Subject: New motor for our robot axes

We build robot arms and linear tracks, and we need an AC servo motor with a holding brake and an absolute encoder. We plan 20,000 a year on our own lines, and tooling made for this motor is acceptable.

It must give 1.5 kW at 2,000 rpm: 7.16 N m continuously in air at 40 °C without a fan, 21.5 N m for 3 s, and up to 3,000 rpm. Our drive supplies 200 V three-phase, at most 10 A continuous and 30 A peak. It also has a motor temperature input, 24 V for the brake (30 W at most), and 5 V, a 3.6 V battery and RS-485 for the encoder. Position must be absolute over many turns, within 60 arc seconds.

The motor bolts to existing gearboxes: 130 mm square flange, 110 h7 pilot 6 mm high, four 9 mm holes on a 145 mm circle. The shaft is 22 h6, usable for 32 mm and ending 40 mm from the mounting face, with an M6 end thread. Our hubs have an 8 JS9 keyway, 3.3 mm deep. Belts pull with 686 N at mid-key, and thrust reaches 343 N either way. The bearings should last 10,000 h under both loads at 2,000 rpm.

With the power off, an arm hangs on the shaft with 4.6 N m. The brake must hold twice that, with no more than 1 degree of play. It never has to stop a moving axis.

The arm leaves 235 mm behind the mounting face and 120 mm above the shaft's centre, and can carry 11.5 kg. The motor gets hosed down, so it must meet IP65 with its plugs mated. Our cables end in MIL-DTL-5015 size 20 plugs, nine contacts for power and 17 for signals. The power cable arrives from the shaft side and the signal cable from above, at the rear.

Our service people must be able to change the encoder without disturbing the bearings, and take the rotor out without scrapping the motor.

# The design

**What the axis asks of the motor**

The belt pull acts 24.5 mm in front of the mounting face. With bearing centres at 16.5 and 161 mm, the front bearing takes 686 × 185.5 / 144.5 = 881 N and the rear one 195 N. The brake must hold 2 × 4.6 = 9.2 N m. The remaining hard points are heat without a fan, the 200 V limit at 3,000 rpm, and water.

**Fitting stator, brake and encoder into 235 mm**

1. **Everything sits in line on one shaft.** From the mounting face the order is flange, stator (stack 33 to 101 mm), brake (122 to 153), rear bearing (155 to 167) and encoder, under a cap that ends at 211. The alternative is a brake behind the rear bearing. That hangs the encoder on some 31 mm more of unsupported shaft, so the brake goes inside.

2. **The rotor leaves from the front with both bearings on it.** The rear bearing is therefore a 6203, 40 mm across, which passes the friction disc's 42 mm bore. A 6204 is 47 mm across and would not pass. The rotor's 68 mm clears the stator bore of 69.2 mm.

3. **The frame is extruded 6063-T6, 140 mm long.** A die-cast frame, drafted one way at 1.5 degrees, would carry up to 3.7 mm a side in its bore, to be turned out again. The flange, rear shield, cap and power box have ribs, pockets, lugs or ports, so they are die-cast in A380.

**Torque from 200 V**

4. **Twelve separate teeth, ten poles.** The slot mouth is 2.0 mm wide. A winding nozzle for 1.5 mm enamelled wire cannot pass it, so a one-piece stator loses. Each tooth is wound alone, then twelve are closed into a ring and laser-welded. The sheets are M400-50A, 0.5 mm thick.

5. **23 turns of 1.4 mm copper on each tooth, four coils in series.** I estimate 0.86 N m/A, which gives 7.16 / 0.86 = 8.3 A. The line voltage induced at 3,000 rpm is √3 × 0.86 × 314 / 3 = 156 V. With 27 turns it would be 183 V, leaving little of the 200 V to drive current. At 8.3 A the wire carries 5.4 A/mm².

6. **Twenty neodymium arcs in two rows.** Twelve slots and ten poles cog every 6 degrees, so the rows are offset by 3 degrees to cancel it. A 0.3 mm glass-fibre band holds the magnets and leaves a 0.6 mm air gap. Brass end rings are drilled to balance the rotor.

7. **The frame is shrunk on and bonded.** The grip is 0.1 mm on 120. With the frame at an estimated 85 °C and the core at 88, aluminium outgrows steel by 120 × (23 × 65 − 12 × 68) × 10⁻⁶ = 0.08 mm, which nearly frees the stator. An epoxy film in a 30 mm long recess, cured at 120 °C, makes up for it: 21.5 N m shears it by 21,500 / (π × 120 × 30 × 60) = 0.03 MPa, and warm epoxy bears over 1 MPa. A set screw only clocks the stator.

**Belt pull, thrust and the hub**

8. **A sealed 6205 in front takes thrust both ways.** A retainer plate clamps its outer ring, and a shoulder and circlip hold its inner ring. The rear bearing floats under a 90 N wave washer. With 881 N radial and 343 + 90 N axial, the equivalent load is about 1.22 kN. Against a 14 kN rating, life is (14 / 1.22)³ million turns, or about 12,500 h at 2,000 rpm.

9. **The shaft is C45.** The belt bends it at the circlip groove, 23.9 mm in diameter: 686 × 33.5 / 1,340 = 17 MPa. With 8 MPa of shear from 21.5 N m, and both taken four times for the groove's notch, that makes 88 MPa, against a fatigue limit of about 250 MPa for C45. The hubs' keyway calls for an 8 × 7 key; I make it 25 long. The seal's track is 24 mm, just under the bearing seat, so the bearing passes over it. Soft C45 would wear into a groove under the lips, so the track must be induction hardened to 55 HRC, which isn't in the model yet.

**Holding a hanging arm**

10. **Springs close the brake and a magnet opens it.** Six springs of 100 N press a phenolic disc between two steel faces: 2 × 0.35 × 600 N × 33.5 mm = 14 N m. The 24 V coil takes 22 W.

11. **Three turned spacers set the 0.2 mm air gap.** Spacer, disc and armature vary by 0.02, 0.02 and 0.01 mm, so the gap stays between 0.15 and 0.25. The brake is closed and tested as a unit before it goes on the rear shield.

12. **Play is kept in two places.** The spline gives 0.12 mm at 21 mm radius (0.33 degrees), and the armature on its spacers 0.2 mm at 47 mm (0.24 degrees).

**Position, wiring and water**

13. **The encoder is a bought, sealed 48 mm optical unit.** Its shaft sits in a 1:10 taper under one M4, and its spring plate is screwed to a bracket. The bracket has its own screws and holds the bearing's preload, so the encoder comes off alone once its taper is freed. That taper sticks: its flank slopes by 0.1 / 2 = 0.05, and dry steel grips at about 0.15. After 4 kN from the M4, freeing it takes 4 × (0.15 − 0.05) / (0.15 + 0.05) = 2 kN, which a puller would put through the bearings. The encoder's shaft therefore has an M10 jacking thread behind the M4. With the spring plate's screws out and the M4 backed off three turns, a screw in that thread presses on the M4's head and pushes the encoder off. The force stays between the two shafts, and the M4 bears half of what it clamps with.

14. **A ring-shaped FR4 board joins the 24 coil ends.** It makes the series links and the star point, and carries the phase header. Phase and brake plugs stand 10 mm out of the frame. Leads of 70 to 90 mm let the box lift 55 mm; the signal leads run half round the encoder, so the cap comes off 80 mm. The earth lead has its own screw on bare metal.

15. **Every joint has a seal.** There is a two-lip shaft seal, three O-rings squeezed by 0.35 of 1.5 mm, and gaskets under the box and both receptacles. Box and receptacle screws end in blind holes.

**Making the pieces at 20,000 a year**

- Die-cast, then machined: flange, rear shield, cap, power box, encoder bracket. Machined faces carry 0.5 mm of stock.
- Extruded, sawn, bored and milled: frame.
- Stamped: stator and rotor sheets, balance rings, retainer, armature, counter plate. The last two are ground.
- Sintered: brake body and hub.
- Moulded in PBT-GF30 V0: tooth insulators and brake bobbin. One insulator serves both ends of a tooth.
- Cut from drawn polyester profile: slot liners and phase separators.
- Turned: shaft and brake spacers. The shaft's seal track is to be induction hardened, then track and seats are ground.
- Pressed, faced and broached: friction disc.
- Coils are wound, brake springs coiled, and the box gasket die-cut; the connection board is a printed circuit.
- Bought: bearings, seals, magnets, encoder, thermistor, receptacles, connectors, keys and screws.

**Order of assembly**

1. Insulate and wind each tooth; close and weld the ring; add separators, thermistor and board; impregnate.
2. Spread epoxy on the core, shrink the frame on at 150 °C, fit the set screw, cure.
3. Close and test the brake, screw it to the rear shield, and fit the shield.
4. Build, magnetise and balance the rotor; press on the rear bearing; join it to the flange with its clamped front bearing; add circlip and seal.
5. Release the brake and guide the rotor in between centres. The rear bearing is about 5 mm into its seat before the hub meets the disc.
6. Fit wave washer, bracket and encoder, and store the encoder's angle to the poles.
7. Plug in the leads; close cap and box.

**Check against the brief**

- Flange 130 mm, pilot 110 h7 × 6, four 9 mm holes on 145; shaft 22 h6, 32 of 40 mm usable, M6, key 8 × 7: met.
- Plugs: size, contact counts and directions met; the buyer must confirm inserts 20A9 and 20-29.
- Length behind the face: met, 211 of 235 mm. Height above the shaft: 105.2 of 120 mm without the mated plugs. The signal receptacle's mouth is at 87.9 mm, which leaves 32 mm for the rest of its plug and the cable. If the buyer's 120 mm includes them, the cap's pedestal must come down and the plug be angled.
- Mass: about 10.1 kg estimated; to be weighed.
- 7.16 N m continuous at 40 °C: to be tested.
- 21.5 N m for 3 s: to be tested.
- 3,000 rpm: 156 V induced; to be tested under load.
- Current: 8.3 A and 26 A estimated; to be tested.
- Bearing life: met by calculation, about 12,500 h.
- Brake torque: 14 N m by calculation; friction to be tested. Play: met, about 0.6 degrees. Power: met, 22 W at 24 V.
- Position: the unit is rated at 50 arc seconds; to be tested as fitted. Turns counted on the battery, 5 V supply and RS-485: met.
- Motor temperature signal: given by a 10 kΩ NTC thermistor between two coils; the buyer has yet to say whether the drive reads this type.
- IP65: to be tested.
- Encoder removal: met by calculation, and with it rotor removal, since the rotor leaves only once the encoder is off. The bearing's preload stays untouched, and the jacking screw gives the 2 kN that frees the taper without pulling on the bearings; this is to be tested after a hot run.
- 20,000 a year: the chosen processes suit it, but cycle times and cost are not worked out.

Trade-offs and open points:

- The stator relies on its bond when hot.
- With the rotor out, the friction disc can sink about 1 mm off centre. The hub's lead-in takes up only 0.35 mm, so the disc has to be centred as the hub enters. For that the hub's end must taper to under 40 mm instead of 41.3.
- The brake magnet pulls an estimated 780 N against 600 N of springs when hot and at low voltage, which is a modest margin, to be measured before release. Its coil also heats the motor whenever it runs.
- The box's front wall overhangs its screws, so each front screw needs about 500 N to seat its pad.
- Peak current exceeds the phase contacts' 23 A rating for 3 s. This stays open: the receptacle's maker must allow 26 A for that time, or receptacle and cable plug need larger contacts.

design.py (build123d, millimetres) builds the pieces and their assembly, and ends with product, the parts list, where each made piece names the folder of its shop programs. Its other words: bodies: what moves as one, the first standing still; joins: how the copies of a body hold; joints: a tree, each at 0 in the pose drawn; after: joints that move first; stops: copies that meet at the end of a range; springs: their two ends; cables: drawn only; order: each copy with the way it comes from, and how far; show: about six seconds of the product at work; stands: false if it is held, hung or bolted down; mounted: what a wall, door or bench holds; in_place: wound, tied or threaded where it sits; yearly: how many are made in a year; spec: the ratings, loads, sizes and flows of such a product; drives: what moves each axis; tools: tool points with their payload; tolerances: datums, sizes and fits that matter, by piece. Part 1 of 3:

FILE: design.py
"""AC servo motor: 130 mm flange, 1.5 kW at 2000 rpm, with holding brake and absolute encoder.

Round pieces are drawn about their own Z, which is the motor's axis from the shaft end to the cap; their Y points up.
Names that end in _AT are places along that axis, from the mounting face.
"""

import math

from build123d import *


FRAME = 130
STOCK = 0.5  # on cast faces that are machined
DRAFT = 1.5
LEAD = 0.5  # lead-in chamfer
PLAY = 0.04  # comes off a spigot; twice that off the two largest
TAP_DRILL = {3: 2.5, 4: 3.3, 6: 5.0}
CLEARANCE = {3: 3.4, 4: 4.5, 6: 6.6}
PITCH = {3: 0.5, 4: 0.7, 6: 1.0}
SHORT_THREAD, SMALL_THREAD, DEEP_THREAD = 5, 7, 8.5  # depths of the blind M3 and M4 threads
CAST_R = 0.7  # inside corners of castings
CORD, O_GROOVE_W, O_GROOVE_DEPTH = 1.5, 2, 1.15  # static O-rings

# Front flange: the 130 frame's mounting face, pilot 110 h7 and four holes of 9 on a circle of 145
FLANGE_T, FLANGE_CORNERS = 13, 163
PILOT_D, PILOT_H = 110, 6
MOUNT_PCD, MOUNT_HOLE = 145, 9
RECESS_D, NOSE_D = 94, 60
WEB_FROM, WEB_TO = 2, 6
NOTCH_W, NOTCH_DEPTH = 14, 7.5
TIE_X, TIE_Y = -36, 58.5  # one of the four end screws; the others follow at quarter turns
TIE_SCREWS = [(TIE_X, TIE_Y), (-TIE_Y, TIE_X), (-TIE_X, -TIE_Y), (TIE_Y, -TIE_X)]
SPIGOT_H, SPIGOT_BORE, O_GROOVE_FROM = 6, 110, 2
HUB_D = 62
RIBS, RIB_T, RIB_END = 8, 3, 16
FLANGE_POCKET_D, EAR_WALL, EAR_FLOOR, EAR_BOSS_D, EAR_POCKET_FROM = 113, 2.5, 5, 16, 12
EAR_PIN, EAR_PIN_D = (-47.5, 60.5), 3.5
NOSE_POCKETS, NOSE_POCKET_PCD, NOSE_POCKET_L, NOSE_POCKET_W = 16, 47, 5, 2.8

# Bearings (ISO 15), lip seal (DIN 3760), circlip (DIN 471) and wave washer
FRONT_BORE, FRONT_OD, FRONT_W, FRONT_AT = 25, 52, 15, 9  # 6205
REAR_BORE, REAR_OD, REAR_W, REAR_SUNK = 17, 40, 12, 2  # 6203: it passes through the brake and its disc
SEAL_D, SEAL_OD, SEAL_W, SEAL_AT = 24, 40, 7, -2  # the front bearing passes over the seal's track without touching it
SEAL_RAMP_D, SEAL_RAMP_L = 22.5, 2  # 20 degrees, for the lips
LIP_D, LIP_T, RELIEF_D = 36, 2, 46
RETAINER_D, RETAINER_T, RETAINER_PCD, RETAINER_BOSS_D, RETAINER_NIP = 68, 2, 60, 8, 0.1
HUB_END = FRONT_AT + FRONT_W - RETAINER_NIP  # the outer ring stands proud, so that the retainer clamps it
SHAFT_CLIP_D, SHAFT_CLIP_T, SHAFT_CLIP_SLOT = 23.9, 1.2, 1.3
WAVE_OD, WAVE_ID, WAVE_T, WAVE_H = 39.6, 33, 0.5, 2.2

# Housing
HOUSING_L = 140
FLAT_HALF, LOBE_X, LOBE_Y, CORNER_R = 36, 42, 61.5, 65.5
GROOVE_W, GROOVE_DEPTH, GROOVE_FIRST, GROOVE_PITCH, GROOVES = 3.5, 2.5, 17, 5.5, 3
HOUSING_BORE, SEAT_D = 118, 120
BOND_L, BOND_DEPTH, BOND_RAMP = 30, 0.1, 1  # the recess in the stator's seat that holds the epoxy
TIE_THREAD = 14
WINDOW_AT, WINDOW_L, WINDOW_W, WINDOW_R = 123.7, 24, 21, 3.5  # lead window under the box
LOCK_AT, EARTH_AT = 97.5, 104.5  # the set screw that clocks the stator and the earth screw, both under the box

# Rear shield and encoder cap
SHIELD_AT = FLANGE_T + HOUSING_L
SHIELD_T, SHIELD_EDGE_R, BOSS_D, BOSS_H = 8, 0.7, 100, 15
CAP_SEAT_D, CAP_SPIGOT_H = 89, 5
SHIELD_HUB_D, SHIELD_WALL, SCREW_BOSS_D, SHIELD_RELIEF_D = 50, 4, 9, 56
REAR_AT = SHIELD_AT + REAR_SUNK
CAP_AT = SHIELD_AT + BOSS_H
CAP_D, CAP_L, CAP_EDGE_R, CAP_RIM_T = 95, 43, 9, 4
CAP_WALL = 3
LUG_W, LUG_R, LUG_ANGLES = 10, 54, (30, 150, 240, 300)
PEDESTAL_W, PEDESTAL_H, PEDESTAL_BLEND = 38, 67, 2
PEDESTAL_Z = CAP_RIM_T + PEDESTAL_W / 2

# Power box: its X runs along the motor, from its front face, and its Z up
BOX_AT, BOX_L, BOX_W, BOX_H = 87, 54, 40, 39
BOX_BACK_H, BOX_FOOT, BOX_LEDGE, BOX_BEVEL, BOX_BEVEL_FROM = 15, 3, 1.5, 4.5, 10
BOX_WALL, BOX_FRONT_WALL = 2.5, 8.5
BOX_SCREW_XS, BOX_SCREW_Y, BOX_SLOT_W = (21.5, 50.5), 16.5, 7
BOX_SCREWS = [(x, side * BOX_SCREW_Y) for x in BOX_SCREW_XS for side in (-1, 1)]
BOX_PORT_Z = BOX_H / 2
BOX_GASKET_T, PAD_D, PAD_H = 1.5, 5.8, 1.2  # pads under the screws stop the gasket's squeeze at a fifth
BOX_GASKET_LAND = 3  # its width under the front wall, which overhangs the screws
GASKET_T, GASKET_GAP = 1, 0.85  # the receptacles' gaskets, free and at 0.6 N m on each screw

# Box receptacles, MIL-DTL-5015 shell size 20, thread 1 1/4-18 UNEF
SHELL_D, SHELL_BORE, SHELL_L, SHELL_PITCH = 31.75, 27.4, 20, 1.41
SHELL_FLANGE, SHELL_FLANGE_T, SHELL_HOLES = 38.1, 3, 29.36
SHELL_TAIL_D, SHELL_TAIL_L, INSERT_FACE, CUP_L, PORT_D, PORT_R = 25.4, 8, 3, 4, 28, 8
POWER_PIN_D, SMALL_PIN_D, POWER_PIN_TIP, SIGNAL_PIN_TIP = 2.4, 1.6, 17, 14
EARTH_PIN_TIP = POWER_PIN_TIP + 1.5  # it makes first and breaks last

# Shaft: end 22 h6, end hole DIN 332 M6. The drive key is the 130 frame's 8 x 7, one size over DIN 6885's for 22:
# it takes a servo hub or gearbox bush bored 22 H7 with a keyway of 8 JS9, 3.3 deep.
SHAFT_D, SHAFT_OUT, SHOULDER_AT = 22, 40, -8
KEY_W, KEY_H, KEYWAY_DEPTH, HUB_KEYWAY_DEPTH = 8, 7, 4, 3.3
KEYWAY_W = KEY_W - 0.03  # P9
DRIVE_KEY_L, DRIVE_KEY_AT, BRAKE_KEY_L = 25, -24.5, 20
END_THREAD = 22
ABUTMENT_D, COLLAR_D, COLLAR_T, NECK_D, REAR_ABUTMENT_D = 31, 34, 4, 29.5, 22
BRAKE_SEAT_D = 25
BEARING_GRIP, CORE_GRIP, HUB_GRIP = 0.01, 0.05, 0.03  # interference in the bearings (k5), in core and balance rings, and in the brake's hub
CORE_SLOT_W, CORE_SLOT_FLOOR = 6, 13
ROTOR_TURN = -120

# Stator: 12 segments
STACK_AT, STACK_L, SHEET = 33, 68, 0.5
SHEETS = round(STACK_L / SHEET)
TEETH, STATOR_TURN = 12, 4.5
SHRINK = 0.1  # the housing goes on at 150 C, over a film of epoxy that is cured hotter than the motor runs
STATOR_D = SEAT_D + SHRINK
STATOR_BORE, YOKE_Y, TOOTH_W = 69.2, 52, 10
TIP_W, TIP_ROOT_Y, TIP_EDGE_Y = 16, 37.3, 35
TONGUE_R, TONGUE_AT_R, WELD_R, PEG_D, PEG_Y, PEG_L = 1.2, 56.5, 0.8, 3, 55.5, 2.5
LOCK_SLOT_W, LOCK_SLOT_DEPTH, LOCK_L, TONGUE_PLAY = 4.3, 1.6, 6, 0.1
LINER_T = 0.5
LINER_R, LINER_BACK, LINER_LIP, LINER_OVER = 0.2, 7.5, 3.7, 2  # it stands out past the stack, for creepage
WEDGE_W, SEPARATOR_OVER = 4.2, 4
SADDLE_T, CHEEK_H, CHEEK_T, CHEEK_W, PLINTH_T, PLINTH_W = 1.8, 13.5, 2, 25, 1.5, 15
FORK_T, FORK_SLOT, FORK_PRONG, FORK_REACH = 2, 1.6, 1, 0.6  # the forks that hold a coil's two ends
PILLAR, PILLAR_D, BOARD_PEG_D, BOARD_PEG_L, BOARD_PEG_HOLE = (-7.5, 54.6), 3.6, 2.3, 3.2, 2.4
WIRE_D, ENAMELLED_D, WIRE_PITCH, ROWS = 1.4, 1.5, 1.55, 9  # IEC 60317-13 grade 2; the coil is drawn over its enamel
BOARD_T, BOARD_OD, BOARD_ID, LEAD_HOLE, LEAD_PROUD = 1.6, 115, 71, 1.75, 0.7
BOARD_AT = STACK_AT + STACK_L + CHEEK_H
SENSOR_D, SENSOR_L, SENSOR_FROM_R = 3.5, 9, 43

# Rotor: 10 poles in two rows
POLES, SKEW = 10, 3
CORE_D, CORE_BORE, CORE_HOLE_D, CORE_HOLE_PCD = 60, 30, 6, 45
MAGNET_T, MAGNET_ARC, BAND_T, FIN_W, FIN_H = 3.7, 32, 0.3, 1.6, 1
RING_D, RING_T, TRIM_D, TRIM_R = 66, 3, 8, 26

# Holding brake: a unit of its own, closed and tested before it goes on the rear shield
BRAKE_D, BRAKE_BORE, BRAKE_L = 106, 47, 19
COIL_ID, COIL_OD, COIL_DEPTH, BOBBIN_T, LEAD_SLOT_W = 62, 82, 13, 1.1, 8
BRAKE_PCD, BRAKE_STEP, BRAKE_SCREW_TURN = 94, 30, 45  # spacers, screws and springs share twelve stations on one circle
BRAKE_SPRINGS, SPRING_OD, SPRING_WIRE, SPRING_FITTED, SPRING_FREE, SPRING_POCKET_D = 6, 9, 1.7, 16, 18.5, 9.5
AIR_GAP, ARMATURE_T, DISC_T, DISC_D, PLATE_T, PLATE_BORE = 0.2, 4.8, 4, 84, 2.8, 50
SPACER_D, SPACER_L, DISC_STOCK = 9, AIR_GAP + ARMATURE_T + DISC_T, 0.25
SPACER_SEAT_D, SPACER_SEAT_DEPTH, SPACER_NOSE_L, SPACER_BORE, SPACER_PLAY = 6, 2.5, 2, 4.2, 0.1
ARMATURE_PLAY, DRIVER_NOTCH_W, SPACER_THREAD = 0.2, 8.4, 15
SPLINE_D, SPLINE_MODULE, SPLINE_TEETH, SPLINE_PLAY = 45, 1.5, 28, 0.12  # DIN 5480 45 x 1.5 x 28; 0.3 degrees of backlash
SPLINE_L, SPLINE_LEAD = 22, 1
SPLINE_AT = SHIELD_AT - SPLINE_L
PLATE_AT = SHIELD_AT - PLATE_T
POLE_AT = PLATE_AT - SPACER_L
BRAKE_AT = POLE_AT - BRAKE_L

# Encoder: a sealed unit with its own bearings, on a 1:10 taper and a spring plate
BRACKET_AT = CAP_AT + CAP_SPIGOT_H
BRACKET_D, BRACKET_BORE, BRACKET_T, BRACKET_PCD, BRACKET_TURN = 74, 20, 3, 66, BRAKE_SCREW_TURN + 60
BRACKET_SPIGOT = BRACKET_AT - REAR_AT - REAR_W - WAVE_H
POST_D, POST_H, POST_PCD, POST_TURN = 8, 6, 58, BRACKET_TURN - 60
ENCODER_D, ENCODER_L, ENCODER_SHAFT_D, ENCODER_NECK_D, ENCODER_NECK_L, TETHER_T = 48, 22, 12, 32, 1.3, 0.3
ENCODER_AT = BRACKET_AT + POST_H
SHAFT_END_AT = REAR_AT + REAR_W + 1
TAPER_D, TAPER_L, TAPER, ENCODER_SEAT, ENCODER_SINK_D = 9.25, 10, 0.1, 12, 8.5
JACK_D, JACK_L = 10, 15  # thread behind the encoder screw: a screw in it presses on that screw's loosened head and frees the taper

# Keyed connectors inside
PHASE_PINS = [(-6.5, 47), (0, 47), (6.5, 47)]  # U, V and W on the connection board
SENSE_Y = 55.6  # the thermistor's copper keeps 6 from the phases'
SENSE_PINS, SENSOR_HOLES = [(-1.5, SENSE_Y), (1.5, SENSE_Y)], [(-4.5, SENSE_Y), (4.5, SENSE_Y)]
PHASE_PIN_D, PHASE_HOLE, SENSE_PIN_D = 2, 2.3, 0.6
HEADER_W, HEADER_H, HEADER_FROM, HEADER_TO = 19, 5.4, 44, 57
PLUG_PROUD = 10  # the grips of the phase and brake plugs stand so far out of the housing
PLUG_OUT = FRAME / 2 + PLUG_PROUD - HEADER_TO
PH_PITCH, PH_WAYS, PH_H, PH_OUT, PH_FROM = 2, 6, 6, 4, 5  # the encoder's socket
PH_SIZE = (PH_PITCH * (PH_WAYS + 1), 4.5)
SOCKET_H, SOCKET_L = 5.8, 12  # the brake's socket
NOSE_L, PLUG_GRIP = 4, 0.06
TAG_T, TAG_RING, TAG_HOLE, TAG_REACH, TAG_H, TAG_TURN = 1, 8, 4.3, 7.5, 9, 8  # the earth tag, a crimp lug
BARREL_D, BARREL_BORE, BARREL_L = 4.2, 2.2, 7
WASHER_D, WASHER_T = 8, 0.5  # DIN 6798 A 4.3, under it


def polar(radius, angle):
    return radius * math.cos(math.radians(angle)), radius * math.sin(math.radians(angle))


def circle_of(diameter, count, start=0):
    return [polar(diameter / 2, start + 360 * k / count) for k in range(count)]


def lean(height, angle=DRAFT):
    return height * math.tan(math.radians(angle))


LUGS = [polar(LUG_R, angle) for angle in LUG_ANGLES]
MOUNT_HOLES = circle_of(MOUNT_PCD, 4, 45)
BRAKE_SCREWS = circle_of(BRAKE_PCD, 3, BRAKE_SCREW_TURN)
SPACERS = circle_of(BRAKE_PCD, 3, BRAKE_SCREW_TURN - BRAKE_STEP)
SPRING_POCKETS = [place for k in (1, 2) for place in circle_of(BRAKE_PCD, BRAKE_SPRINGS // 2, BRAKE_SCREW_TURN + k * BRAKE_STEP)]
RETAINER_SCREWS = circle_of(RETAINER_PCD, RIBS // 2, 180 / RIBS)
BRACKET_SCREWS = circle_of(BRACKET_PCD, 3, BRACKET_TURN)
POSTS = circle_of(POST_PCD, 3, POST_TURN)
SHELL_SCREWS = [(a * SHELL_HOLES / 2, b * SHELL_HOLES / 2) for a, b in ((1, 1), (-1, 1), (-1, -1), (1, -1))]
POWER_RING = circle_of(17, 8, 22.5)  # insert 20A9
POWER_PINS, EARTH_PIN, AUXILIARY_PINS = [POWER_RING[k] for k in (0, 1, 3)], POWER_RING[2], POWER_RING[4:] + [(0, 0)]
SIGNAL_PINS = circle_of(20, 11, 90) + circle_of(10, 5, 90) + [(0, 0)]  # insert 20-29
PH_PINS = [PH_PITCH * (k - (PH_WAYS - 1) / 2) for k in range(PH_WAYS)]
TOOTH_TURNS = [STATOR_TURN + 360 * k / TEETH for k in range(TEETH)]
UP = (Align.CENTER, Align.CENTER, Align.MIN)
DOWN = (Align.CENTER, Align.CENTER, Align.MAX)


def outline(points, plane=Plane.XY):
    """A closed outline through points; a third number rounds that corner."""
    with BuildSketch() as flat:
        with BuildLine():
            Polyline(*[p[:2] for p in points], close=True)
        make_face()
        for x, y, radius in (p for p in points if len(p) > 2):
            fillet(flat.vertices().sort_by_distance((x, y, 0))[0], radius)
    return plane * flat.sketch


def section(points):
    """Half the section of a round piece, through (radius, z) points."""
    return outline(points, Plane.XZ)


def band(inner, outer, start, end):
    """The section of a plain ring between two diameters."""
    return section([(inner / 2, start), (outer / 2, start), (outer / 2, end), (inner / 2, end)])


def chips(profile, radius, z):
    """The section that is turned away from a profile, out to a radius and a height."""
    corners = [(profile[-1][0], z)] if radius == profile[-1][0] else [(radius, profile[-1][1]), (radius, z)]
    return section([*profile, *corners, (profile[0][0], z)])


def drilled(thread, length):
    """The depth to which the hole for a blind thread is drilled."""
    return length + 3 * PITCH[thread]


def tapped(thread, length):
    """A blind tapped hole below z = 0, ending in the drill's point."""
    core, depth = TAP_DRILL[thread] / 2, drilled(thread, length)
    with BuildPart() as hole:
        revolve(section([(0, 0), (thread / 2, 0), (thread / 2, -length), (core, -length), (core, -depth), (0, -depth - lean(core, 20))]), Axis.Z)
    return hole.part


def creases(shape, low, high):
    """The sharp edges whose middle lies between two heights."""
    normals = {}
    for face in shape.faces():
        for edge in face.edges():
            if low < (edge @ 0.5).Z < high:
                normals.setdefault(edge, []).append(face.normal_at(edge @ 0.5))
    return [edge for edge, sides in normals.items() if len(sides) == 2 and sides[0].get_angle(sides[1]) > 10]


def lugged_disc(diameter, plane):
    """The outline that the cap and its seat on the shield share."""
    with BuildSketch() as flat:
        Circle(diameter / 2)
        for angle, lug in zip(LUG_ANGLES, LUGS):
            SlotCenterPoint(polar(LUG_R - LUG_W / 2, angle), lug, LUG_W)
        fillet([v for v in flat.vertices() if abs(math.hypot(v.X, v.Y) - diameter / 2) < 0.01 and abs(v.Y) > 1], 2)
    return plane * flat.sketch


def frame_outline(grooved):
    """The square section with recessed corners."""
    half = FRAME / 2
    side = [(FLAT_HALF, half), (LOBE_X, LOBE_Y)]
    lobe = side + [(x, -y) for x, y in side[::-1]]
    lobe += [(-x, -y) for x, y in lobe]
    with BuildSketch() as flat:
        Circle(CORNER_R)
        Rectangle(FRAME, FRAME, mode=Mode.INTERSECT)
        for turn in (0, 90):
            Polygon(*lobe[::-1], align=None, rotation=turn)
        fillet(flat.vertices(), 1)
        if grooved:
            heights = [way * (GROOVE_FIRST + k * GROOVE_PITCH) for way in (-1, 1) for k in range(GROOVES)]
            with Locations(*[(x, y) for x in (-half, half) for y in heights]):
                RectangleRounded(2 * GROOVE_DEPTH, GROOVE_W, 0.6, mode=Mode.SUBTRACT)
    return flat.sketch


# Front flange

SPIGOT_R = (SEAT_D - 2 * PLAY) / 2
SPIGOT_END = FLANGE_T + SPIGOT_H
SEAL_FLOOR = SEAL_AT + SEAL_W
PILOT_R = (PILOT_D - PLAY / 2) / 2
FLANGE_FRONT = [(SEAL_OD / 2 - 2, -PILOT_H), (PILOT_R - LEAD, -PILOT_H), (PILOT_R, LEAD - PILOT_H), (PILOT_R, 0), (FLANGE_CORNERS / 2 + 1, 0)]
FLANGE_SEAL_BORE = [(SEAL_OD / 2 + 0.8, -PILOT_H), (SEAL_OD / 2, 2 - PILOT_H), (SEAL_OD / 2, SEAL_FLOOR), (LIP_D / 2, SEAL_FLOOR), (LIP_D / 2, SEAL_FLOOR + LIP_T + 2 * STOCK)]
FLANGE_BACK = [(FLANGE_POCKET_D / 2 - 1, SPIGOT_END), (SPIGOT_R - LEAD, SPIGOT_END), (SPIGOT_R, SPIGOT_END - LEAD), (SPIGOT_R, FLANGE_T), (FLANGE_CORNERS / 2 + 1, FLANGE_T)]
FLANGE_BEARING_BORE = [(FRONT_OD / 2 + LEAD, HUB_END), (FRONT_OD / 2, HUB_END - 1), (FRONT_OD / 2, FRONT_AT), (RELIEF_D / 2, FRONT_AT), (RELIEF_D / 2, SEAL_FLOOR + LIP_T), (LIP_D / 2 - 1, SEAL_FLOOR + LIP_T)]


def ear_cores():
    """What is cored from the back of each corner: pockets between rim, spigot and bosses, and the mounting hole's lead."""
    with BuildSketch() as corner:
        with Locations((-EAR_POCKET_FROM, EAR_POCKET_FROM)):
            side = FRAME / 2 - EAR_WALL - EAR_POCKET_FROM
            Rectangle(side, side, align=(Align.MAX, Align.MIN))
        Circle(FLANGE_CORNERS / 2 - 2 * EAR_WALL - 1, mode=Mode.INTERSECT)
        Circle(SEAT_D / 2 + 2.5 * STOCK, mode=Mode.SUBTRACT)
        with Locations(MOUNT_HOLES[1]):
            Circle(EAR_BOSS_D / 2, mode=Mode.SUBTRACT)
        with Locations(TIE_SCREWS[0]):
            Circle(NOTCH_W / 2 + EAR_WALL + 0.5, mode=Mode.SUBTRACT)
    pockets = [offset(offset(face, -1), 1) for face in corner.faces().sort_by(SortBy.AREA)[-2:]]
    with BuildPart() as cores:
        with BuildSketch(Plane.XY.offset(FLANGE_T + STOCK)):
            with PolarLocations(0, 4):
                add(pockets)
                with Locations(EAR_PIN):
                    Circle(EAR_PIN_D / 2)
            with Locations(*MOUNT_HOLES):
                Circle(MOUNT_HOLE / 2 - 0.3)
        extrude(amount=EAR_FLOOR - FLANGE_T - STOCK, taper=3)
        fillet(cores.edges().group_by(Axis.Z)[0], 0.5)
    return cores.part


def flange_pocket():
    """What is cored out round the bearing hub, between its ribs and the retainer's bosses."""
    hub, wall, floor, top = HUB_D / 2, FLANGE_POCKET_D / 2, WEB_FROM + 1, HUB_END + 1
    with BuildPart() as pocket:
        revolve(section([(hub + 0.8, WEB_TO, 2), (RECESS_D / 2 + 1, WEB_TO, 2), (RECESS_D / 2 + 4, floor, 2), (wall, floor, 2), (wall + 1.1, top), (hub, top)]), Axis.Z)
        with BuildSketch(Plane.XY.offset(WEB_FROM)):
            with PolarLocations((hub + wall) / 2, RIBS, 180 / RIBS):
                Rectangle(wall - hub + 6, RIB_T + 0.5)
        extrude(amount=RIB_END - WEB_FROM, taper=2, mode=Mode.SUBTRACT)
        with BuildSketch(Plane.XY.offset(top)):
            with Locations(*RETAINER_SCREWS):
                Circle(RETAINER_BOSS_D / 2)
        extrude(amount=WEB_FROM - top, taper=-2, mode=Mode.SUBTRACT)
        fillet(creases(pocket.part, 0, HUB_END), CAST_R)
    return pocket.part


def flange_casting():
    front, back, hub_end, waist = -PILOT_H - STOCK, FLANGE_T + STOCK, HUB_END + STOCK, SEAL_FLOOR + LIP_T / 2
    relief = SEAL_FLOOR + LIP_T + STOCK
    with BuildPart() as casting:
        with BuildSketch(Plane.XY.offset(back)) as plate:
            Rectangle(FRAME, FRAME)
            Circle(FLANGE_CORNERS / 2, mode=Mode.INTERSECT)
            fillet(plate.vertices(), 4)
        extrude(amount=-(back + STOCK), taper=1)
        with BuildSketch(Plane.XY.offset(NOTCH_DEPTH)):
            with PolarLocations(0, 4):
                with Locations((TIE_X, TIE_Y + NOTCH_W / 2)):
                    SlotOverall(2 * NOTCH_W - 1, NOTCH_W - 1, rotation=90)
        extrude(amount=-NOTCH_DEPTH - 1, taper=-3, mode=Mode.SUBTRACT)
        # pilot, and the spigot for the housing
        revolve(section([(0, front), (PILOT_D / 2 + STOCK, front), (PILOT_D / 2 + 1.5 * STOCK, -STOCK, CAST_R), (PILOT_D / 2 + 2, -STOCK), (PILOT_D / 2 + 2, 0), (0, 0)]), Axis.Z)
        revolve(section([(0, FLANGE_T), (SEAT_D / 2 + 1.5 * STOCK, FLANGE_T), (SEAT_D / 2 + STOCK, SPIGOT_END + STOCK), (0, SPIGOT_END + STOCK)]), Axis.Z)
        # recess round the nose
        revolve(section([(NOSE_D / 2, front), (RECESS_D / 2, front), (RECESS_D / 2 - 1, WEB_FROM, 2), (NOSE_D / 2 + 1, WEB_FROM, 2)]), Axis.Z, mode=Mode.SUBTRACT)
        revolve(section([(0, FLANGE_T), (RETAINER_D / 2 + 2, FLANGE_T), (RETAINER_D / 2 + 2, hub_end), (0, hub_end)]), Axis.Z)
        add(flange_pocket(), mode=Mode.SUBTRACT)
        add(ear_cores(), mode=Mode.SUBTRACT)
        # cored bore, and pockets in the nose under the bearing's shoulder
        with BuildSketch(Plane.XY.offset(FRONT_AT + STOCK)):
            with PolarLocations(NOSE_POCKET_PCD / 2, NOSE_POCKETS):
                SlotOverall(NOSE_POCKET_L, NOSE_POCKET_W, rotation=90)
        extrude(amount=-FRONT_AT + 1, taper=3, mode=Mode.SUBTRACT)
        seal, seat, lip = SEAL_OD / 2 - STOCK, FRONT_OD / 2 - STOCK, LIP_D / 2 - STOCK
        core = [(seal, front), (seal - 0.4, SEAL_FLOOR - STOCK), (lip, SEAL_FLOOR - STOCK), (lip - 0.1, waist), (lip, relief), (RELIEF_D / 2 - 1, relief), (RELIEF_D / 2 - STOCK, FRONT_AT + STOCK), (seat - 0.5, FRONT_AT + STOCK), (seat, hub_end)]
        revolve(section([(0, front), *core, (0, hub_end)]), Axis.Z, mode=Mode.SUBTRACT)
    return casting.part


def make_front_flange():
    with BuildPart() as flange:
        add(flange_casting())
        revolve(chips(FLANGE_FRONT, FRAME, -2 * PILOT_H), Axis.Z, mode=Mode.SUBTRACT)
        revolve(chips(FLANGE_BACK, FRAME, HUB_END), Axis.Z, mode=Mode.SUBTRACT)
        revolve(chips(FLANGE_SEAL_BORE, 0, -2 * PILOT_H), Axis.Z, mode=Mode.SUBTRACT)
        revolve(chips(FLANGE_BEARING_BORE, 0, HUB_END + 1), Axis.Z, mode=Mode.SUBTRACT)
        split(bisect_by=Plane.XY.offset(HUB_END), keep=Keep.BOTTOM)
        revolve(band(SEAT_D - 2 * O_GROOVE_DEPTH, FRAME, FLANGE_T + O_GROOVE_FROM, FLANGE_T + O_GROOVE_FROM + O_GROOVE_W), Axis.Z, mode=Mode.SUBTRACT)
        with Locations(*MOUNT_HOLES):
            Hole(MOUNT_HOLE / 2)
        with Locations(*TIE_SCREWS):
            Hole(CLEARANCE[6] / 2)
        with Locations(*[(x, y, HUB_END) for x, y in RETAINER_SCREWS]):
            add(tapped(3, SMALL_THREAD), mode=Mode.SUBTRACT)
    return flange.part


def make_bearing_retainer():
    """It clamps the front bearing's outer ring on its shoulder, against thrust either way"""
    with BuildPart() as retainer:
        revolve(band(RELIEF_D, RETAINER_D, 0, RETAINER_T), Axis.Z)
        with Locations(*RETAINER_SCREWS):
            Hole(CLEARANCE[3] / 2)
    return retainer.part


# Housing

SEAT_L = STACK_AT + STACK_L - FLANGE_T
HOUSING_FRONT_BORE = [(SEAT_D / 2 + LEAD, 0), (SEAT_D / 2, 1.5), (SEAT_D / 2, SEAT_L), (HOUSING_BORE / 2 - 1, SEAT_L)]
HOUSING_REAR_BORE = [(SEAT_D / 2 + LEAD, HOUSING_L), (SEAT_D / 2, HOUSING_L - 1.5), (SEAT_D / 2, HOUSING_L - SPIGOT_H - 1), (HOUSING_BORE / 2 - 1, HOUSING_L - SPIGOT_H - 1)]
BOND_FROM, BOND_TO = (SEAT_L - (STACK_L + side * BOND_L) / 2 for side in (1, -1))
HOUSING_BOND = [(SEAT_D / 2, BOND_FROM), (SEAT_D / 2 + BOND_DEPTH, BOND_FROM + BOND_RAMP), (SEAT_D / 2 + BOND_DEPTH, BOND_TO - BOND_RAMP), (SEAT_D / 2, BOND_TO)]
BOX_HOLES = [(y, BOX_AT + x - FLANGE_T) for x, y in BOX_SCREWS]  # (x, z); blind, since they lie outside the gasket
INNER_HOLES = [(0, z - FLANGE_T) for z in (LOCK_AT, EARTH_AT)]  # M4 through, inside the gasket


def make_housing():
    top = Plane((0, FRAME / 2, 0), x_dir=(1, 0, 0), z_dir=(0, 1, 0))
    with BuildPart() as housing:
        extrude(frame_outline(grooved=True), HOUSING_L)
        Hole(HOUSING_BORE / 2)
        revolve(chips(HOUSING_FRONT_BORE, 0, -1), Axis.Z, mode=Mode.SUBTRACT)
        revolve(section([(0, BOND_FROM), *HOUSING_BOND, (0, BOND_TO)]), Axis.Z, mode=Mode.SUBTRACT)
        revolve(chips(HOUSING_REAR_BORE, 0, HOUSING_L + 1), Axis.Z, mode=Mode.SUBTRACT)
        with Locations(*[Pos(x, y, 0) * Rot(180, 0, 0) for x, y in TIE_SCREWS], *[Pos(x, y, HOUSING_L) for x, y in TIE_SCREWS]):
            add(tapped(6, TIE_THREAD), mode=Mode.SUBTRACT)
        with BuildSketch(top):
            with Locations((0, FLANGE_T - WINDOW_AT)):
                RectangleRounded(WINDOW_W, WINDOW_L, WINDOW_R)
            with Locations(*[(x, -z) for x, z in INNER_HOLES]):
                Circle(4 / 2)
        extrude(amount=-12, mode=Mode.SUBTRACT)
        with Locations(*[top.location * Pos(x, -z) for x, z in BOX_HOLES]):
            add(tapped(3, SHORT_THREAD), mode=Mode.SUBTRACT)
    return housing.part


# Rear shield

CAP_SPIGOT_R = (CAP_SEAT_D - PLAY) / 2
SHIELD_END = BOSS_H + CAP_SPIGOT_H
CAP_GROOVE_FROM = BOSS_H + 1.7
SHIELD_FRONT = [(SPIGOT_BORE / 2 - 1, -SPIGOT_H), (SPIGOT_R - LEAD, -SPIGOT_H), (SPIGOT_R, LEAD - SPIGOT_H), (SPIGOT_R, 0), (FLANGE_CORNERS / 2 - 5, 0)]
SHIELD_BRAKE_SEAT = [(SPIGOT_BORE / 2 + LEAD, -SPIGOT_H), (SPIGOT_BORE / 2, LEAD - SPIGOT_H), (SPIGOT_BORE / 2, 0), (SHIELD_RELIEF_D / 2, 0), (SHIELD_RELIEF_D / 2, REAR_SUNK)]
SHIELD_BRAKE_SEAT += [(REAR_OD / 2 + 2 * LEAD, REAR_SUNK), (REAR_OD / 2, REAR_SUNK + 2 * LEAD), (REAR_OD / 2, SHIELD_END + 1)]
SHIELD_BACK = [(REAR_OD / 2 - 1, SHIELD_END), (CAP_SPIGOT_R - LEAD, SHIELD_END), (CAP_SPIGOT_R, SHIELD_END - LEAD), (CAP_SPIGOT_R, BOSS_H), (LUG_R + LUG_W, BOSS_H)]
SHIELD_MOUTH = [(REAR_OD / 2 + LEAD, SHIELD_END), (REAR_OD / 2 - LEAD, SHIELD_END - 2 * LEAD)]


def shield_pockets():
    """What is cored out from the inner side, between ribs and screw bosses."""
    wall, roof = SHIELD_WALL, SHIELD_END - SHIELD_WALL
    hub, ring, boss, spigot = SHIELD_HUB_D / 2, SPIGOT_BORE / 2 - STOCK, BOSS_D / 2 - wall, CAP_SEAT_D / 2 - wall
    steps = [(hub + 0.7, roof, 1.5), (spigot - 0.8, roof, 1.5), (spigot - 0.5, BOSS_H - wall, 1), (boss - 0.4, BOSS_H - wall, 1.5), (boss, SHIELD_T - wall, 1), (ring - 1.5, SHIELD_T - wall, 1.5)]
    with BuildPart() as pockets:
        revolve(section([(hub, -STOCK), *steps, (ring - 1.2, -STOCK)]), Axis.Z)
        with BuildSketch(Plane.XY.offset(-STOCK)):
            with PolarLocations((hub + ring) / 2, 6, BRAKE_SCREW_TURN):
                Rectangle(ring - hub + 1, RIB_T - 0.5)
            with Locations(*BRAKE_SCREWS):
                Circle(SCREW_BOSS_D / 2)
        extrude(amount=roof + 1, taper=-2, mode=Mode.SUBTRACT)
        with BuildSketch(Plane.XY.offset(SHIELD_END - drilled(3, SMALL_THREAD) - 2.5)):
            with PolarLocations(BRACKET_PCD / 2 - SCREW_BOSS_D / 2, 3, BRACKET_TURN):
                SlotOverall(2 * SCREW_BOSS_D, SCREW_BOSS_D)
        extrude(amount=drilled(3, SMALL_THREAD), taper=-2, mode=Mode.SUBTRACT)
        fillet(creases(pockets.part, 0, SHIELD_END), CAST_R)
    return pockets.part


def shield_casting():
    front, back, ring = -SPIGOT_H - STOCK, SHIELD_END + STOCK, SPIGOT_BORE / 2 - STOCK
    with BuildPart() as casting:
        extrude(Plane.XY.offset(-STOCK) * frame_outline(grooved=False), SHIELD_T + STOCK, taper=1)
        fillet(casting.edges().group_by(Axis.Z)[-1], SHIELD_EDGE_R)
        extrude(lugged_disc(BOSS_D + 0.5, Plane.XY.offset(SHIELD_T)), BOSS_H + STOCK - SHIELD_T, taper=DRAFT)
        revolve(section([(0, BOSS_H), (CAP_SEAT_D / 2 + 1.5 * STOCK, BOSS_H), (CAP_SEAT_D / 2 + STOCK, back), (0, back)]), Axis.Z)
        revolve(section([(ring, front), (SEAT_D / 2 + STOCK, front), (SEAT_D / 2 + 1.5 * STOCK, 0), (ring - 0.4, 0)]), Axis.Z)
        add(shield_pockets(), mode=Mode.SUBTRACT)
        relief = [(SHIELD_RELIEF_D / 2 - STOCK, -1), (SHIELD_RELIEF_D / 2 - 2 * STOCK, REAR_SUNK - STOCK), (REAR_OD / 2 - STOCK, REAR_SUNK - STOCK)]
        revolve(section([(0, -1), *relief, (REAR_OD / 2 - 2 * STOCK, back), (0, back)]), Axis.Z, mode=Mode.SUBTRACT)
    return casting.part


def make_rear_shield():
    with BuildPart() as shield:
        add(shield_casting())
        revolve(chips(SHIELD_FRONT, FRAME, -2 * SPIGOT_H), Axis.Z, mode=Mode.SUBTRACT)
        revolve(chips(SHIELD_BRAKE_SEAT, 0, -2 * SPIGOT_H), Axis.Z, mode=Mode.SUBTRACT)
        revolve(chips(SHIELD_BACK, FRAME, SHIELD_END + 2), Axis.Z, mode=Mode.SUBTRACT)
        revolve(chips(SHIELD_MOUTH, 0, SHIELD_END + 1), Axis.Z, mode=Mode.SUBTRACT)
        revolve(band(SEAT_D - 2 * O_GROOVE_DEPTH, FRAME, -O_GROOVE_FROM - O_GROOVE_W, -O_GROOVE_FROM), Axis.Z, mode=Mode.SUBTRACT)
        revolve(band(CAP_SEAT_D - 2 * O_GROOVE_DEPTH, FRAME, CAP_GROOVE_FROM, CAP_GROOVE_FROM + O_GROOVE_W), Axis.Z, mode=Mode.SUBTRACT)
        with Locations(*TIE_SCREWS):
            Hole(CLEARANCE[6] / 2)
        with Locations(*[(x, y, BOSS_H) for x, y in LUGS]):
            add(tapped(4, SMALL_THREAD), mode=Mode.SUBTRACT)
        with Locations(*[Pos(x, y, 0) * Rot(180, 0, 0) for x, y in BRAKE_SCREWS]):
            add(tapped(4, DEEP_THREAD), mode=Mode.SUBTRACT)
        with Locations(*[(x, y, SHIELD_END) for x, y in BRACKET_SCREWS]):
            add(tapped(3, SMALL_THREAD), mode=Mode.SUBTRACT)
    return shield.part


# Encoder cap

CAP_BORE = [(CAP_SEAT_D / 2 + LEAD, 0), (CAP_SEAT_D / 2, 1.5), (CAP_SEAT_D / 2, CAP_SPIGOT_H + 1), (CAP_SEAT_D / 2 - 1.5, CAP_SPIGOT_H + 2.5)]
PEDESTAL_TOP = Plane((0, PEDESTAL_H, PEDESTAL_Z), x_dir=(1, 0, 0), z_dir=(0, 1, 0))
PEDESTAL_R, PEDESTAL_WIDE = 3, PEDESTAL_W / 2 + lean(PEDESTAL_W / 2, 1)


def cap_room():
    """The inside of the cap."""
    mouth, depth = CAP_SEAT_D / 2 - 0.3, CAP_L - CAP_WALL
    with BuildPart() as room:
        revolve(section([(0, -1), (mouth, -1), (mouth - lean(depth, 1.2), depth, CAP_EDGE_R - CAP_WALL), (0, depth)]), Axis.Z)
    return room.part


def port_core(length):
    """The tapered hole for a receptacle's tail, below z = 0."""
    with BuildPart() as core:
        with BuildSketch(Plane.XY.offset(1)):
            RectangleRounded(PORT_D, PORT_D, PORT_R)
        extrude(amount=-length - 1, taper=DRAFT)
    return core.part


def cap_casting():
    half, rim = PEDESTAL_W / 2, BOSS_D / 2
    wide, narrow, foot = PEDESTAL_WIDE, half - lean(half, 1), math.degrees(math.asin(PEDESTAL_WIDE / rim))
    with BuildPart() as casting:
        revolve(section([(0, 0), (CAP_D / 2 + 0.2, 0), (CAP_D / 2 + 0.2 - lean(CAP_L, 1), CAP_L, CAP_EDGE_R), (0, CAP_L)]), Axis.Z)
        back = [(narrow, -half, PEDESTAL_R), (-narrow, -half, PEDESTAL_R)]
        extrude(outline([(-wide, half), (wide, half), *back], PEDESTAL_TOP.offset(rim - PEDESTAL_H)), 20, dir=(0, -1, 0))
        fillet([edge for edge in creases(casting.part, CAP_RIM_T + 1, CAP_L) if edge.bounding_box().max.Y < CAP_D / 2], PEDESTAL_BLEND)
        extrude(lugged_disc(BOSS_D, Plane.XY.offset(-STOCK)), CAP_RIM_T + STOCK, taper=2)
        # pedestal: its front corners are round above the rim, and under it the rim's draft runs the other way
        revolve(Rot(0, 0, 90 - foot) * section([(rim - 2, -STOCK), (rim, -STOCK), (rim + 0.2, CAP_RIM_T), (rim - 2, CAP_RIM_T)]), Axis.Z, 2 * foot)
        extrude(outline([(-wide, half, PEDESTAL_R), (wide, half, PEDESTAL_R), *back], PEDESTAL_TOP.offset(STOCK)), PEDESTAL_H + STOCK - rim, dir=(0, -1, 0))
        add(cap_room(), mode=Mode.SUBTRACT)
        with Locations(PEDESTAL_TOP):
            add(port_core(PEDESTAL_H - 35), mode=Mode.SUBTRACT)
    return casting.part


def make_encoder_cap():
    with BuildPart() as cap:
        add(cap_casting())
        split(bisect_by=Plane.XY)
        split(bisect_by=PEDESTAL_TOP, keep=Keep.BOTTOM)
        revolve(chips(CAP_BORE, 0, -1), Axis.Z, mode=Mode.SUBTRACT)
        with Locations(*LUGS):
            Cylinder(CLEARANCE[4] / 2, CAP_RIM_T, align=UP, mode=Mode.SUBTRACT)
        with Locations(*[PEDESTAL_TOP.location * Pos(x, y) for x, y in SHELL_SCREWS]):
            add(tapped(3, SMALL_THREAD), mode=Mode.SUBTRACT)
    return cap.part


# Power box

BOX_FRONT = Plane((0, 0, BOX_PORT_Z), x_dir=(0, -1, 0), z_dir=(-1, 0, 0))


def box_form(wall, front, bottom):
    """The wedge with its bevels and screw slots, a wall's thickness inside its skin."""
    half, top, end = BOX_W / 2 - wall, BOX_H - wall, BOX_L - wall
    ridge = BOX_L + BOX_BACK_H - wall * math.sqrt(2)  # x + z on the slope
    bevel, side_bevel = top - BOX_BEVEL + wall * 0.6, ridge - BOX_BEVEL * 1.4 + wall * 0.6
    with BuildPart() as form:
        extrude(outline([(front - (0 if wall else 2), -half), (end, -half), (end, half), (front - (0 if wall else 2), half)], Plane.XY.offset(bottom)), top - bottom, taper=DRAFT if wall else 1)
        split(bisect_by=Plane((ridge, 0, 0), z_dir=(1, 0, 1)), keep=Keep.BOTTOM)
        cut = [(BOX_BEVEL_FROM - 3, top + 1), (BOX_BEVEL_FROM + BOX_BEVEL + 2, bevel), (side_bevel - bevel, bevel), (BOX_L + 1, side_bevel - BOX_L - 1), (BOX_L + 1, top + 1)]
        for side in (-1, 1):
            extrude(outline(cut, Plane.XZ.offset(-side * half)), 15, dir=(0, -side, 1), mode=Mode.SUBTRACT)
        slot = BOX_SLOT_W + 2 * wall - 0.4 * bool(wall)
        with BuildSketch(Plane.XY.offset(bottom if wall else BOX_FOOT)):
            for side in (-1, 1):
                with Locations((BOX_SCREW_XS[0], side * (BOX_SCREW_Y + slot / 2))):
                    SlotOverall(2 * slot, slot, rotation=90)
                with Locations((BOX_SCREW_XS[1] + slot / 2, side * (BOX_SCREW_Y + slot / 2))):
                    RectangleRounded(2 * slot, 2 * slot, slot / 2 - 1)
        extrude(amount=BOX_H + 2, taper=-2.2 if wall else -1, mode=Mode.SUBTRACT)
    return form.part


def box_room():
    with BuildPart() as room:
        add(box_form(BOX_WALL, BOX_FRONT_WALL, -1))
        fillet(creases(room.part, 0, BOX_H), CAST_R)
    return room.part


def box_casting():
    with BuildPart() as casting:
        add(box_form(0, -STOCK, -STOCK))
        split(bisect_by=BOX_FRONT.offset(STOCK), keep=Keep.BOTTOM)
        # the foot stands out behind the back wall
        half, heel = BOX_W / 2, BOX_L + BOX_LEDGE
        extrude(outline([(BOX_L - 2, -half), (heel, -half, 1), (heel, half, 1), (BOX_L - 2, half)], Plane.XY.offset(-STOCK)), BOX_FOOT + STOCK, taper=1)
        with Locations(*[(x, y, -STOCK) for x, y in BOX_SCREWS]):
            Cone(PAD_D / 2 + 0.25, PAD_D / 2 + 0.4, PAD_H, align=DOWN)
        add(box_room(), mode=Mode.SUBTRACT)
        with Locations(BOX_FRONT):
            add(port_core(BOX_FRONT_WALL + 2), mode=Mode.SUBTRACT)
    return casting.part


def make_power_box():
    with BuildPart() as box:
        add(box_casting())
        split(bisect_by=Plane.XY)
        split(bisect_by=BOX_FRONT, keep=Keep.BOTTOM)
        with Locations(*[(x, y, -PAD_H) for x, y in BOX_SCREWS]):
            Cylinder(PAD_D / 2, PAD_H, align=UP)
            Cylinder(CLEARANCE[3] / 2, PAD_H + BOX_FOOT, align=UP, mode=Mode.SUBTRACT)
        with Locations(*[BOX_FRONT.location * Pos(x, y) for x, y in SHELL_SCREWS]):
            add(tapped(3, SHORT_THREAD), mode=Mode.SUBTRACT)
    return box.part


def make_box_gasket():
    """Nitrile sheet of 60 Shore A."""
    cut = PAD_D + 0.8
    with BuildPart() as gasket:
        with BuildSketch():
            RectangleRounded(BOX_L + BOX_LEDGE, BOX_W, 1, align=(Align.MIN, Align.CENTER))
            with Locations(((BOX_FRONT_WALL + BOX_L - 3.5) / 2, 0)):
                RectangleRounded(BOX_L - BOX_FRONT_WALL - 3.5, WINDOW_W, 2, mode=Mode.SUBTRACT)
            with Locations((BOX_GASKET_LAND, 0)):
                RectangleRounded(BOX_FRONT_WALL, BOX_W - 2 * BOX_GASKET_LAND, 2, align=(Align.MIN, Align.CENTER), mode=Mode.SUBTRACT)
            for side in (-1, 1):
                with Locations((BOX_SCREW_XS[0], side * (BOX_SCREW_Y + 2))):
                    SlotCenterToCenter(4, cut, rotation=90, mode=Mode.SUBTRACT)
                with Locations((BOX_SCREW_XS[1] + 2, side * (BOX_SCREW_Y + 2))):
                    RectangleRounded(4 + cut, 4 + cut, cut / 2, mode=Mode.SUBTRACT)
        extrude(amount=BOX_GASKET_T)
    return gasket.part


# Shaft: steps as (diameter, where it ends)

CORE_FROM, CORE_TO = STACK_AT - RING_T, STACK_AT + STACK_L + RING_T
SHAFT_STEPS = [
    (SHAFT_D - 0.01, SHOULDER_AT),
    (SEAL_D, SEAL_FLOOR + LEAD),
    (FRONT_BORE + BEARING_GRIP, FRONT_AT + FRONT_W),
    (ABUTMENT_D, CORE_FROM - COLLAR_T),
    (COLLAR_D, CORE_FROM),
    (CORE_BORE + CORE_GRIP, CORE_TO + LEAD),
    (NECK_D, SPLINE_AT),
    (BRAKE_SEAT_D + HUB_GRIP, SHIELD_AT),
    (REAR_ABUTMENT_D, REAR_AT),
    (REAR_BORE + BEARING_GRIP, SHAFT_END_AT),
]
SHAFT_GROOVE = FRONT_AT - SHAFT_CLIP_SLOT
BRAKE_KEY_AT = SPLINE_AT + SPLINE_L / 2
KEYWAYS = [(DRIVE_KEY_AT, DRIVE_KEY_L, SHAFT_D / 2 - KEYWAY_DEPTH), (BRAKE_KEY_AT, BRAKE_KEY_L, BRAKE_SEAT_D / 2 - KEYWAY_DEPTH)]  # (middle, length, floor)
CORE_SLOT_FROM, CORE_SLOT_TO = CORE_FROM + 0.3, SPLINE_AT + CORE_SLOT_W
CENTRE_D, TAPER_MOUTH_D, TAPER_DEPTH = 7, 10.2, TAPER_L + 1
TAPER_BORE = [(TAPER_D / 2, SHAFT_END_AT), ((TAPER_D - TAPER * TAPER_DEPTH) / 2, SHAFT_END_AT - TAPER_DEPTH)]


def shaft_profile(steps=SHAFT_STEPS):
    """(radius, z) from end to end, with each outer corner chamfered, and a ramp up to the seal's track."""
    points, start, before = [], -SHAFT_OUT, 0
    for k, (diameter, end) in enumerate(steps):
        radius, after = diameter / 2, steps[k + 1][0] / 2 if k + 1 < len(steps) else 0
        rise, fall = (step if step < 2 * LEAD else LEAD for step in (radius - before, radius - after))
        rise, run = ((SEAL_D - SEAL_RAMP_D) / 2, SEAL_RAMP_L) if start == SHOULDER_AT else (rise, LEAD)
        points += [(radius - rise, start), (radius, start + run)] if rise > 0 else [(radius, start)]
        points += [(radius, end - LEAD), (radius - fall, end)] if fall > 0 else [(radius, end)]
        start, before = end, radius
    return [p for p, q in zip(points, points[1:] + [(0, 0)]) if math.dist(p, q) > 1e-6]


def make_shaft():
    side = Plane((0, 0, 0), x_dir=(0, 0, 1), z_dir=(0, 1, 0))
    with BuildPart() as shaft:
        revolve(section([(0, -SHAFT_OUT), *shaft_profile(), (0, SHAFT_END_AT)]), Axis.Z)
        revolve(band(SHAFT_CLIP_D, COLLAR_D, SHAFT_GROOVE, SHAFT_GROOVE + SHAFT_CLIP_SLOT), Axis.Z, mode=Mode.SUBTRACT)
        for middle, length, floor in KEYWAYS:
            with BuildSketch(side.offset(floor)):
                with Locations((middle, 0)):
                    SlotOverall(length, KEYWAY_W)
            extrude(amount=KEY_H, mode=Mode.SUBTRACT)
        with BuildSketch(side.offset(CORE_SLOT_FLOOR)):
            with Locations(((CORE_SLOT_FROM + CORE_SLOT_TO) / 2, 0)):
                SlotOverall(CORE_SLOT_TO - CORE_SLOT_FROM, CORE_SLOT_W)
        extrude(amount=KEY_H, mode=Mode.SUBTRACT)
        with Locations(Pos(0, 0, -SHAFT_OUT) * Rot(180, 0, 0)):
            add(tapped(6, END_THREAD), mode=Mode.SUBTRACT)
            Cone(0, CENTRE_D / 2, CENTRE_D / 2, align=DOWN, mode=Mode.SUBTRACT)
        revolve(chips(TAPER_BORE, 0, SHAFT_END_AT + 1), Axis.Z, mode=Mode.SUBTRACT)
        with Locations((0, 0, SHAFT_END_AT)):
            Cone(0, TAPER_MOUTH_D / 2, TAPER_MOUTH_D / 2, align=DOWN, mode=Mode.SUBTRACT)
        with Locations((0, 0, SHAFT_END_AT - TAPER_DEPTH)):
            add(tapped(4, DEEP_THREAD), mode=Mode.SUBTRACT)
    return shaft.part


# Stator: each piece is drawn for the tooth that stands on +Y

HALF_PITCH = 180 / TEETH

def make_stator_lamination():
    half, far = TOOTH_W / 2, SEAT_D
    slot = [(half, YOKE_Y, 0.3), (half, TIP_ROOT_Y, 0.3), (TIP_W / 2, TIP_EDGE_Y), (TIP_W / 2, 0), (far, 0), (far, YOKE_Y)]
    with BuildPart() as lamination:
        with BuildSketch() as flat:
            Circle(STATOR_D / 2)
            Circle(STATOR_BORE / 2, mode=Mode.SUBTRACT)
            add(outline([(0, 0), polar(far, 90 - HALF_PITCH), polar(far, 90 + HALF_PITCH)]), mode=Mode.INTERSECT)
            add([outline(slot), outline([(-p[0], *p[1:]) for p in slot[::-1]])], mode=Mode.SUBTRACT)
            with Locations(polar(TONGUE_AT_R, 90 + HALF_PITCH)):
                Circle(TONGUE_R)
            with Locations(polar(TONGUE_AT_R, 90 - HALF_PITCH)):
                Circle(TONGUE_R + TONGUE_PLAY, mode=Mode.SUBTRACT)
            # the laser seams that join the segments lie sunk in these corners
            with Locations(*[polar(STATOR_D / 2, 90 + side * HALF_PITCH) for side in (-1, 1)]):
                Circle(WELD_R, mode=Mode.SUBTRACT)
            with Locations((0, PEG_Y)):
                Circle(PEG_D / 2, mode=Mode.SUBTRACT)
            # on the top segment this slot takes the set screw, which only clocks the stator
            with PolarLocations(SEAT_D / 2, 1, 90 - STATOR_TURN):
                RectangleRounded(2 * LOCK_SLOT_DEPTH, LOCK_SLOT_W, 0.3, mode=Mode.SUBTRACT)
        extrude(amount=SHEET)
    return lamination.part


def liner_section():
    """The liner lies on three faces of the slot: the yoke, the tooth's side and its tip."""
    slope = math.degrees(math.atan2(TIP_EDGE_Y - TIP_ROOT_Y, (TIP_W - TOOTH_W) / 2))
    (run, fall), (out, up), side = polar(LINER_LIP, slope), polar(LINER_T, slope + 90), TOOTH_W / 2
    outer = [(side + LINER_BACK, YOKE_Y), (side, YOKE_Y, LINER_R + LINER_T), (side, TIP_ROOT_Y, LINER_R + LINER_T), (side + run, TIP_ROOT_Y + fall)]
    inner = [(side + run + out, TIP_ROOT_Y + fall + up), (side + LINER_T, TIP_ROOT_Y + lean(LINER_T, 45 + slope / 2), LINER_R), (side + LINER_T, YOKE_Y - LINER_T, LINER_R), (side + LINER_BACK, YOKE_Y - LINER_T)]
    return outline(outer + inner)


def make_slot_liner():
    with BuildPart() as liner:
        extrude(Pos(0, 0, -LINER_OVER) * liner_section(), STACK_L + 2 * LINER_OVER, dir=(0, 0, 1))
    return liner.part


def separator_section():
    """A T about the slot's middle, which is +Y here: its web parts the two coils, and its head overlaps the lips of both liners and shuts the slot."""
    rim, root = (Vector(-x, y).rotate(Axis.Z, -HALF_PITCH) for x, y in ((TIP_W / 2, TIP_EDGE_Y), (TOOTH_W / 2, TIP_ROOT_Y)))
    slope = (root - rim).normalized()
    edge = root - slope * LINER_LIP + slope.rotate(Axis.Z, 90) * LINER_T
    corner = edge + slope * ((WEDGE_W / 2 - edge.X) / slope.X)
    web, top, yoke = LINER_T / 2, corner.Y + LINER_T, YOKE_Y / math.cos(math.radians(HALF_PITCH)) - lean(LINER_T / 2, HALF_PITCH)
    half = [(edge.X, edge.Y), (corner.X, corner.Y), (corner.X, top), (web, top, LINER_R), (web, yoke)]
    return outline(half + [(-p[0], *p[1:]) for p in half[::-1]])


def make_phase_separator():
    with BuildPart() as separator:
        extrude(Pos(0, 0, -SEPARATOR_OVER) * separator_section(), STACK_L + 2 * SEPARATOR_OVER, dir=(0, 0, 1))
    return separator.part


WOUND_HALF, WOUND_Y = TOOTH_W / 2 + LINER_T, YOKE_Y - LINER_T  # what the first layer and the last row lie on
SADDLE_HALF, CHEEK_Y, INNER_CHEEK_Y = TOOTH_W / 2 - 0.15, YOKE_Y + 0.15, TIP_ROOT_Y + 0.2
SADDLE_RISE = LINER_OVER + WOUND_HALF - SADDLE_HALF


def fork_outlines():
    """In plan, the fork on the inner cheek for a coil's start and the one on the outer cheek for its finish."""
    start, finish, half = winding()[0], winding()[-1], FORK_SLOT / 2 + FORK_PRONG
    back, tip = INNER_CHEEK_Y - CHEEK_T, start.Y + FORK_REACH
    inner = [(start.X - half, back), (start.X + half - lean(tip - back, HALF_PITCH), back), (start.X + half, tip), (start.X - half, tip)]
    back, tip = CHEEK_Y + 0.25, finish.Y - FORK_REACH
    return outline(inner), outline([(finish.X - half, tip), (finish.X + half, tip), (finish.X + half, back), (finish.X - half, back)])


def fork_cores():
    """The room under the two forks, which the mould's lower half takes."""
    with BuildPart() as cores:
        for fork in fork_outlines():
            extrude(Pos(0, 0, CHEEK_H - FORK_T) * fork, CHEEK_H - FORK_T, dir=(0, 0, -1), taper=-1)
    return cores.part


def board_peg():
    """Its point enters the board before the wires do."""
    radius, shank = BOARD_PEG_D / 2, CHEEK_H + BOARD_T + LEAD_PROUD
    with BuildPart() as peg:
        revolve(section([(0, CHEEK_H), (radius, CHEEK_H), (radius - 0.04, shank), (radius - LEAD, CHEEK_H + BOARD_PEG_L), (0, CHEEK_H + BOARD_PEG_L)]), Axis.Z)
    return peg.part


def make_tooth_insulator():
    """It stands between the ends of the two liners. Its forks hold the coil's ends in place for the connection board, and its pillar carries that board."""
    near, far, hollow = INNER_CHEEK_Y, CHEEK_Y, SADDLE_HALF - SADDLE_T
    saddle = [(0, near - 1), (SADDLE_HALF, near - 1), (SADDLE_HALF, far + 1), (0, far + 1), (0, far), (hollow, far - 0.3), (hollow, near + 0.3), (0, near)]
    with BuildPart() as insulator:
        with BuildSketch():
            with Locations((0, (near + far) / 2)):
                Rectangle(2 * SADDLE_HALF, far - near + 2)
                Rectangle(2 * hollow, far - near, mode=Mode.SUBTRACT)
        extrude(amount=SADDLE_RISE)
        revolve(outline(saddle, Plane.XY.offset(SADDLE_RISE)), Axis((0, 0, SADDLE_RISE), (0, -1, 0)), 180)
        with BuildSketch():
            with Locations((0, CHEEK_Y + CHEEK_T / 2)):
                RectangleRounded(CHEEK_W, CHEEK_T, 0.5)
            with Locations((0, INNER_CHEEK_Y - CHEEK_T / 2)):
                RectangleRounded(2 * SADDLE_HALF, CHEEK_T, 0.5)
        extrude(amount=CHEEK_H, taper=1)
        with BuildSketch():
            with Locations((0, PEG_Y - 0.3)):
                RectangleRounded(PLINTH_W, 5, 1)
        extrude(amount=PLINTH_T, taper=1)
        with Locations((0, PEG_Y)):
            Cone(PEG_D / 2 - 0.2, PEG_D / 2 - 0.12, PEG_L, align=DOWN)
        with Locations(PILLAR):
            Cone(PILLAR_D / 2, PILLAR_D / 2 - lean(CHEEK_H, 1), CHEEK_H, align=UP)
            add(board_peg())
        add(fork_cores(), mode=Mode.SUBTRACT)
        with BuildSketch(Plane.XY.offset(CHEEK_H)):
            add(fork_outlines())
            for end, way in ((winding()[0], 1), (winding()[-1], -1)):
                with Locations((end.X, end.Y + way * FORK_SLOT / 2)):
                    SlotCenterToCenter(FORK_SLOT, FORK_SLOT, rotation=90, mode=Mode.SUBTRACT)
        extrude(amount=-FORK_T)
    return insulator.part


LEAD_TIP = STACK_L + CHEEK_H + BOARD_T + LEAD_PROUD


def winding():
    """Where the wire runs along the tooth, forward on +X and back on -X: 23 turns in three layers, from the tip; the last layer lies where the slot is wide."""
    gap, last = ENAMELLED_D / 2 + 0.02, ROWS - 1
    leg = lambda way, layer, row: Vector(way * (WOUND_HALF + gap + layer * WIRE_PITCH), WOUND_Y - gap - (last - row) * WIRE_PITCH)
    turns = [(0, 0, row) for row in range(last)] + [(0, 1, last)]
    turns += [(1, 1, row) for row in range(last - 1, 1, -1)] + [(1, 2, 1)]
    turns += [(2, 2, row) for row in range(2, ROWS)]
    return [place for forward, back, row in turns for place in (leg(1, forward, row), leg(-1, back, row))]


def make_coil():
    """Half circles join the legs; both ends rise to the connection board."""
    legs = winding()
    levels = [LEAD_TIP, *[STACK_L + LINER_OVER if k % 2 else -LINER_OVER for k in range(len(legs) - 1)], LEAD_TIP]
    with BuildPart() as coil:
        with BuildLine() as wire:
            for leg, following, start, end in zip(legs, legs[1:] + [None], levels, levels[1:]):
                Line(leg + (0, 0, start), leg + (0, 0, end))
                if following:
                    TangentArc(leg + (0, 0, end), following + (0, 0, end), tangent=(0, 0, end - start))
        with BuildSketch(Plane(legs[0] + (0, 0, LEAD_TIP))):
            Circle(ENAMELLED_D / 2)
        sweep(path=wire.line)
    return coil.part


def coil_ends():
    """Where the start and the finish of each coil pass through the connection board."""
    ends = [winding()[k] for k in (0, -1)]
    return [[tuple(end.rotate(Axis.Z, turn))[:2] for end in ends] for turn in TOOTH_TURNS]


def board_pegs():
    return [tuple(Vector(PILLAR).rotate(Axis.Z, turn))[:2] for turn in TOOTH_TURNS]
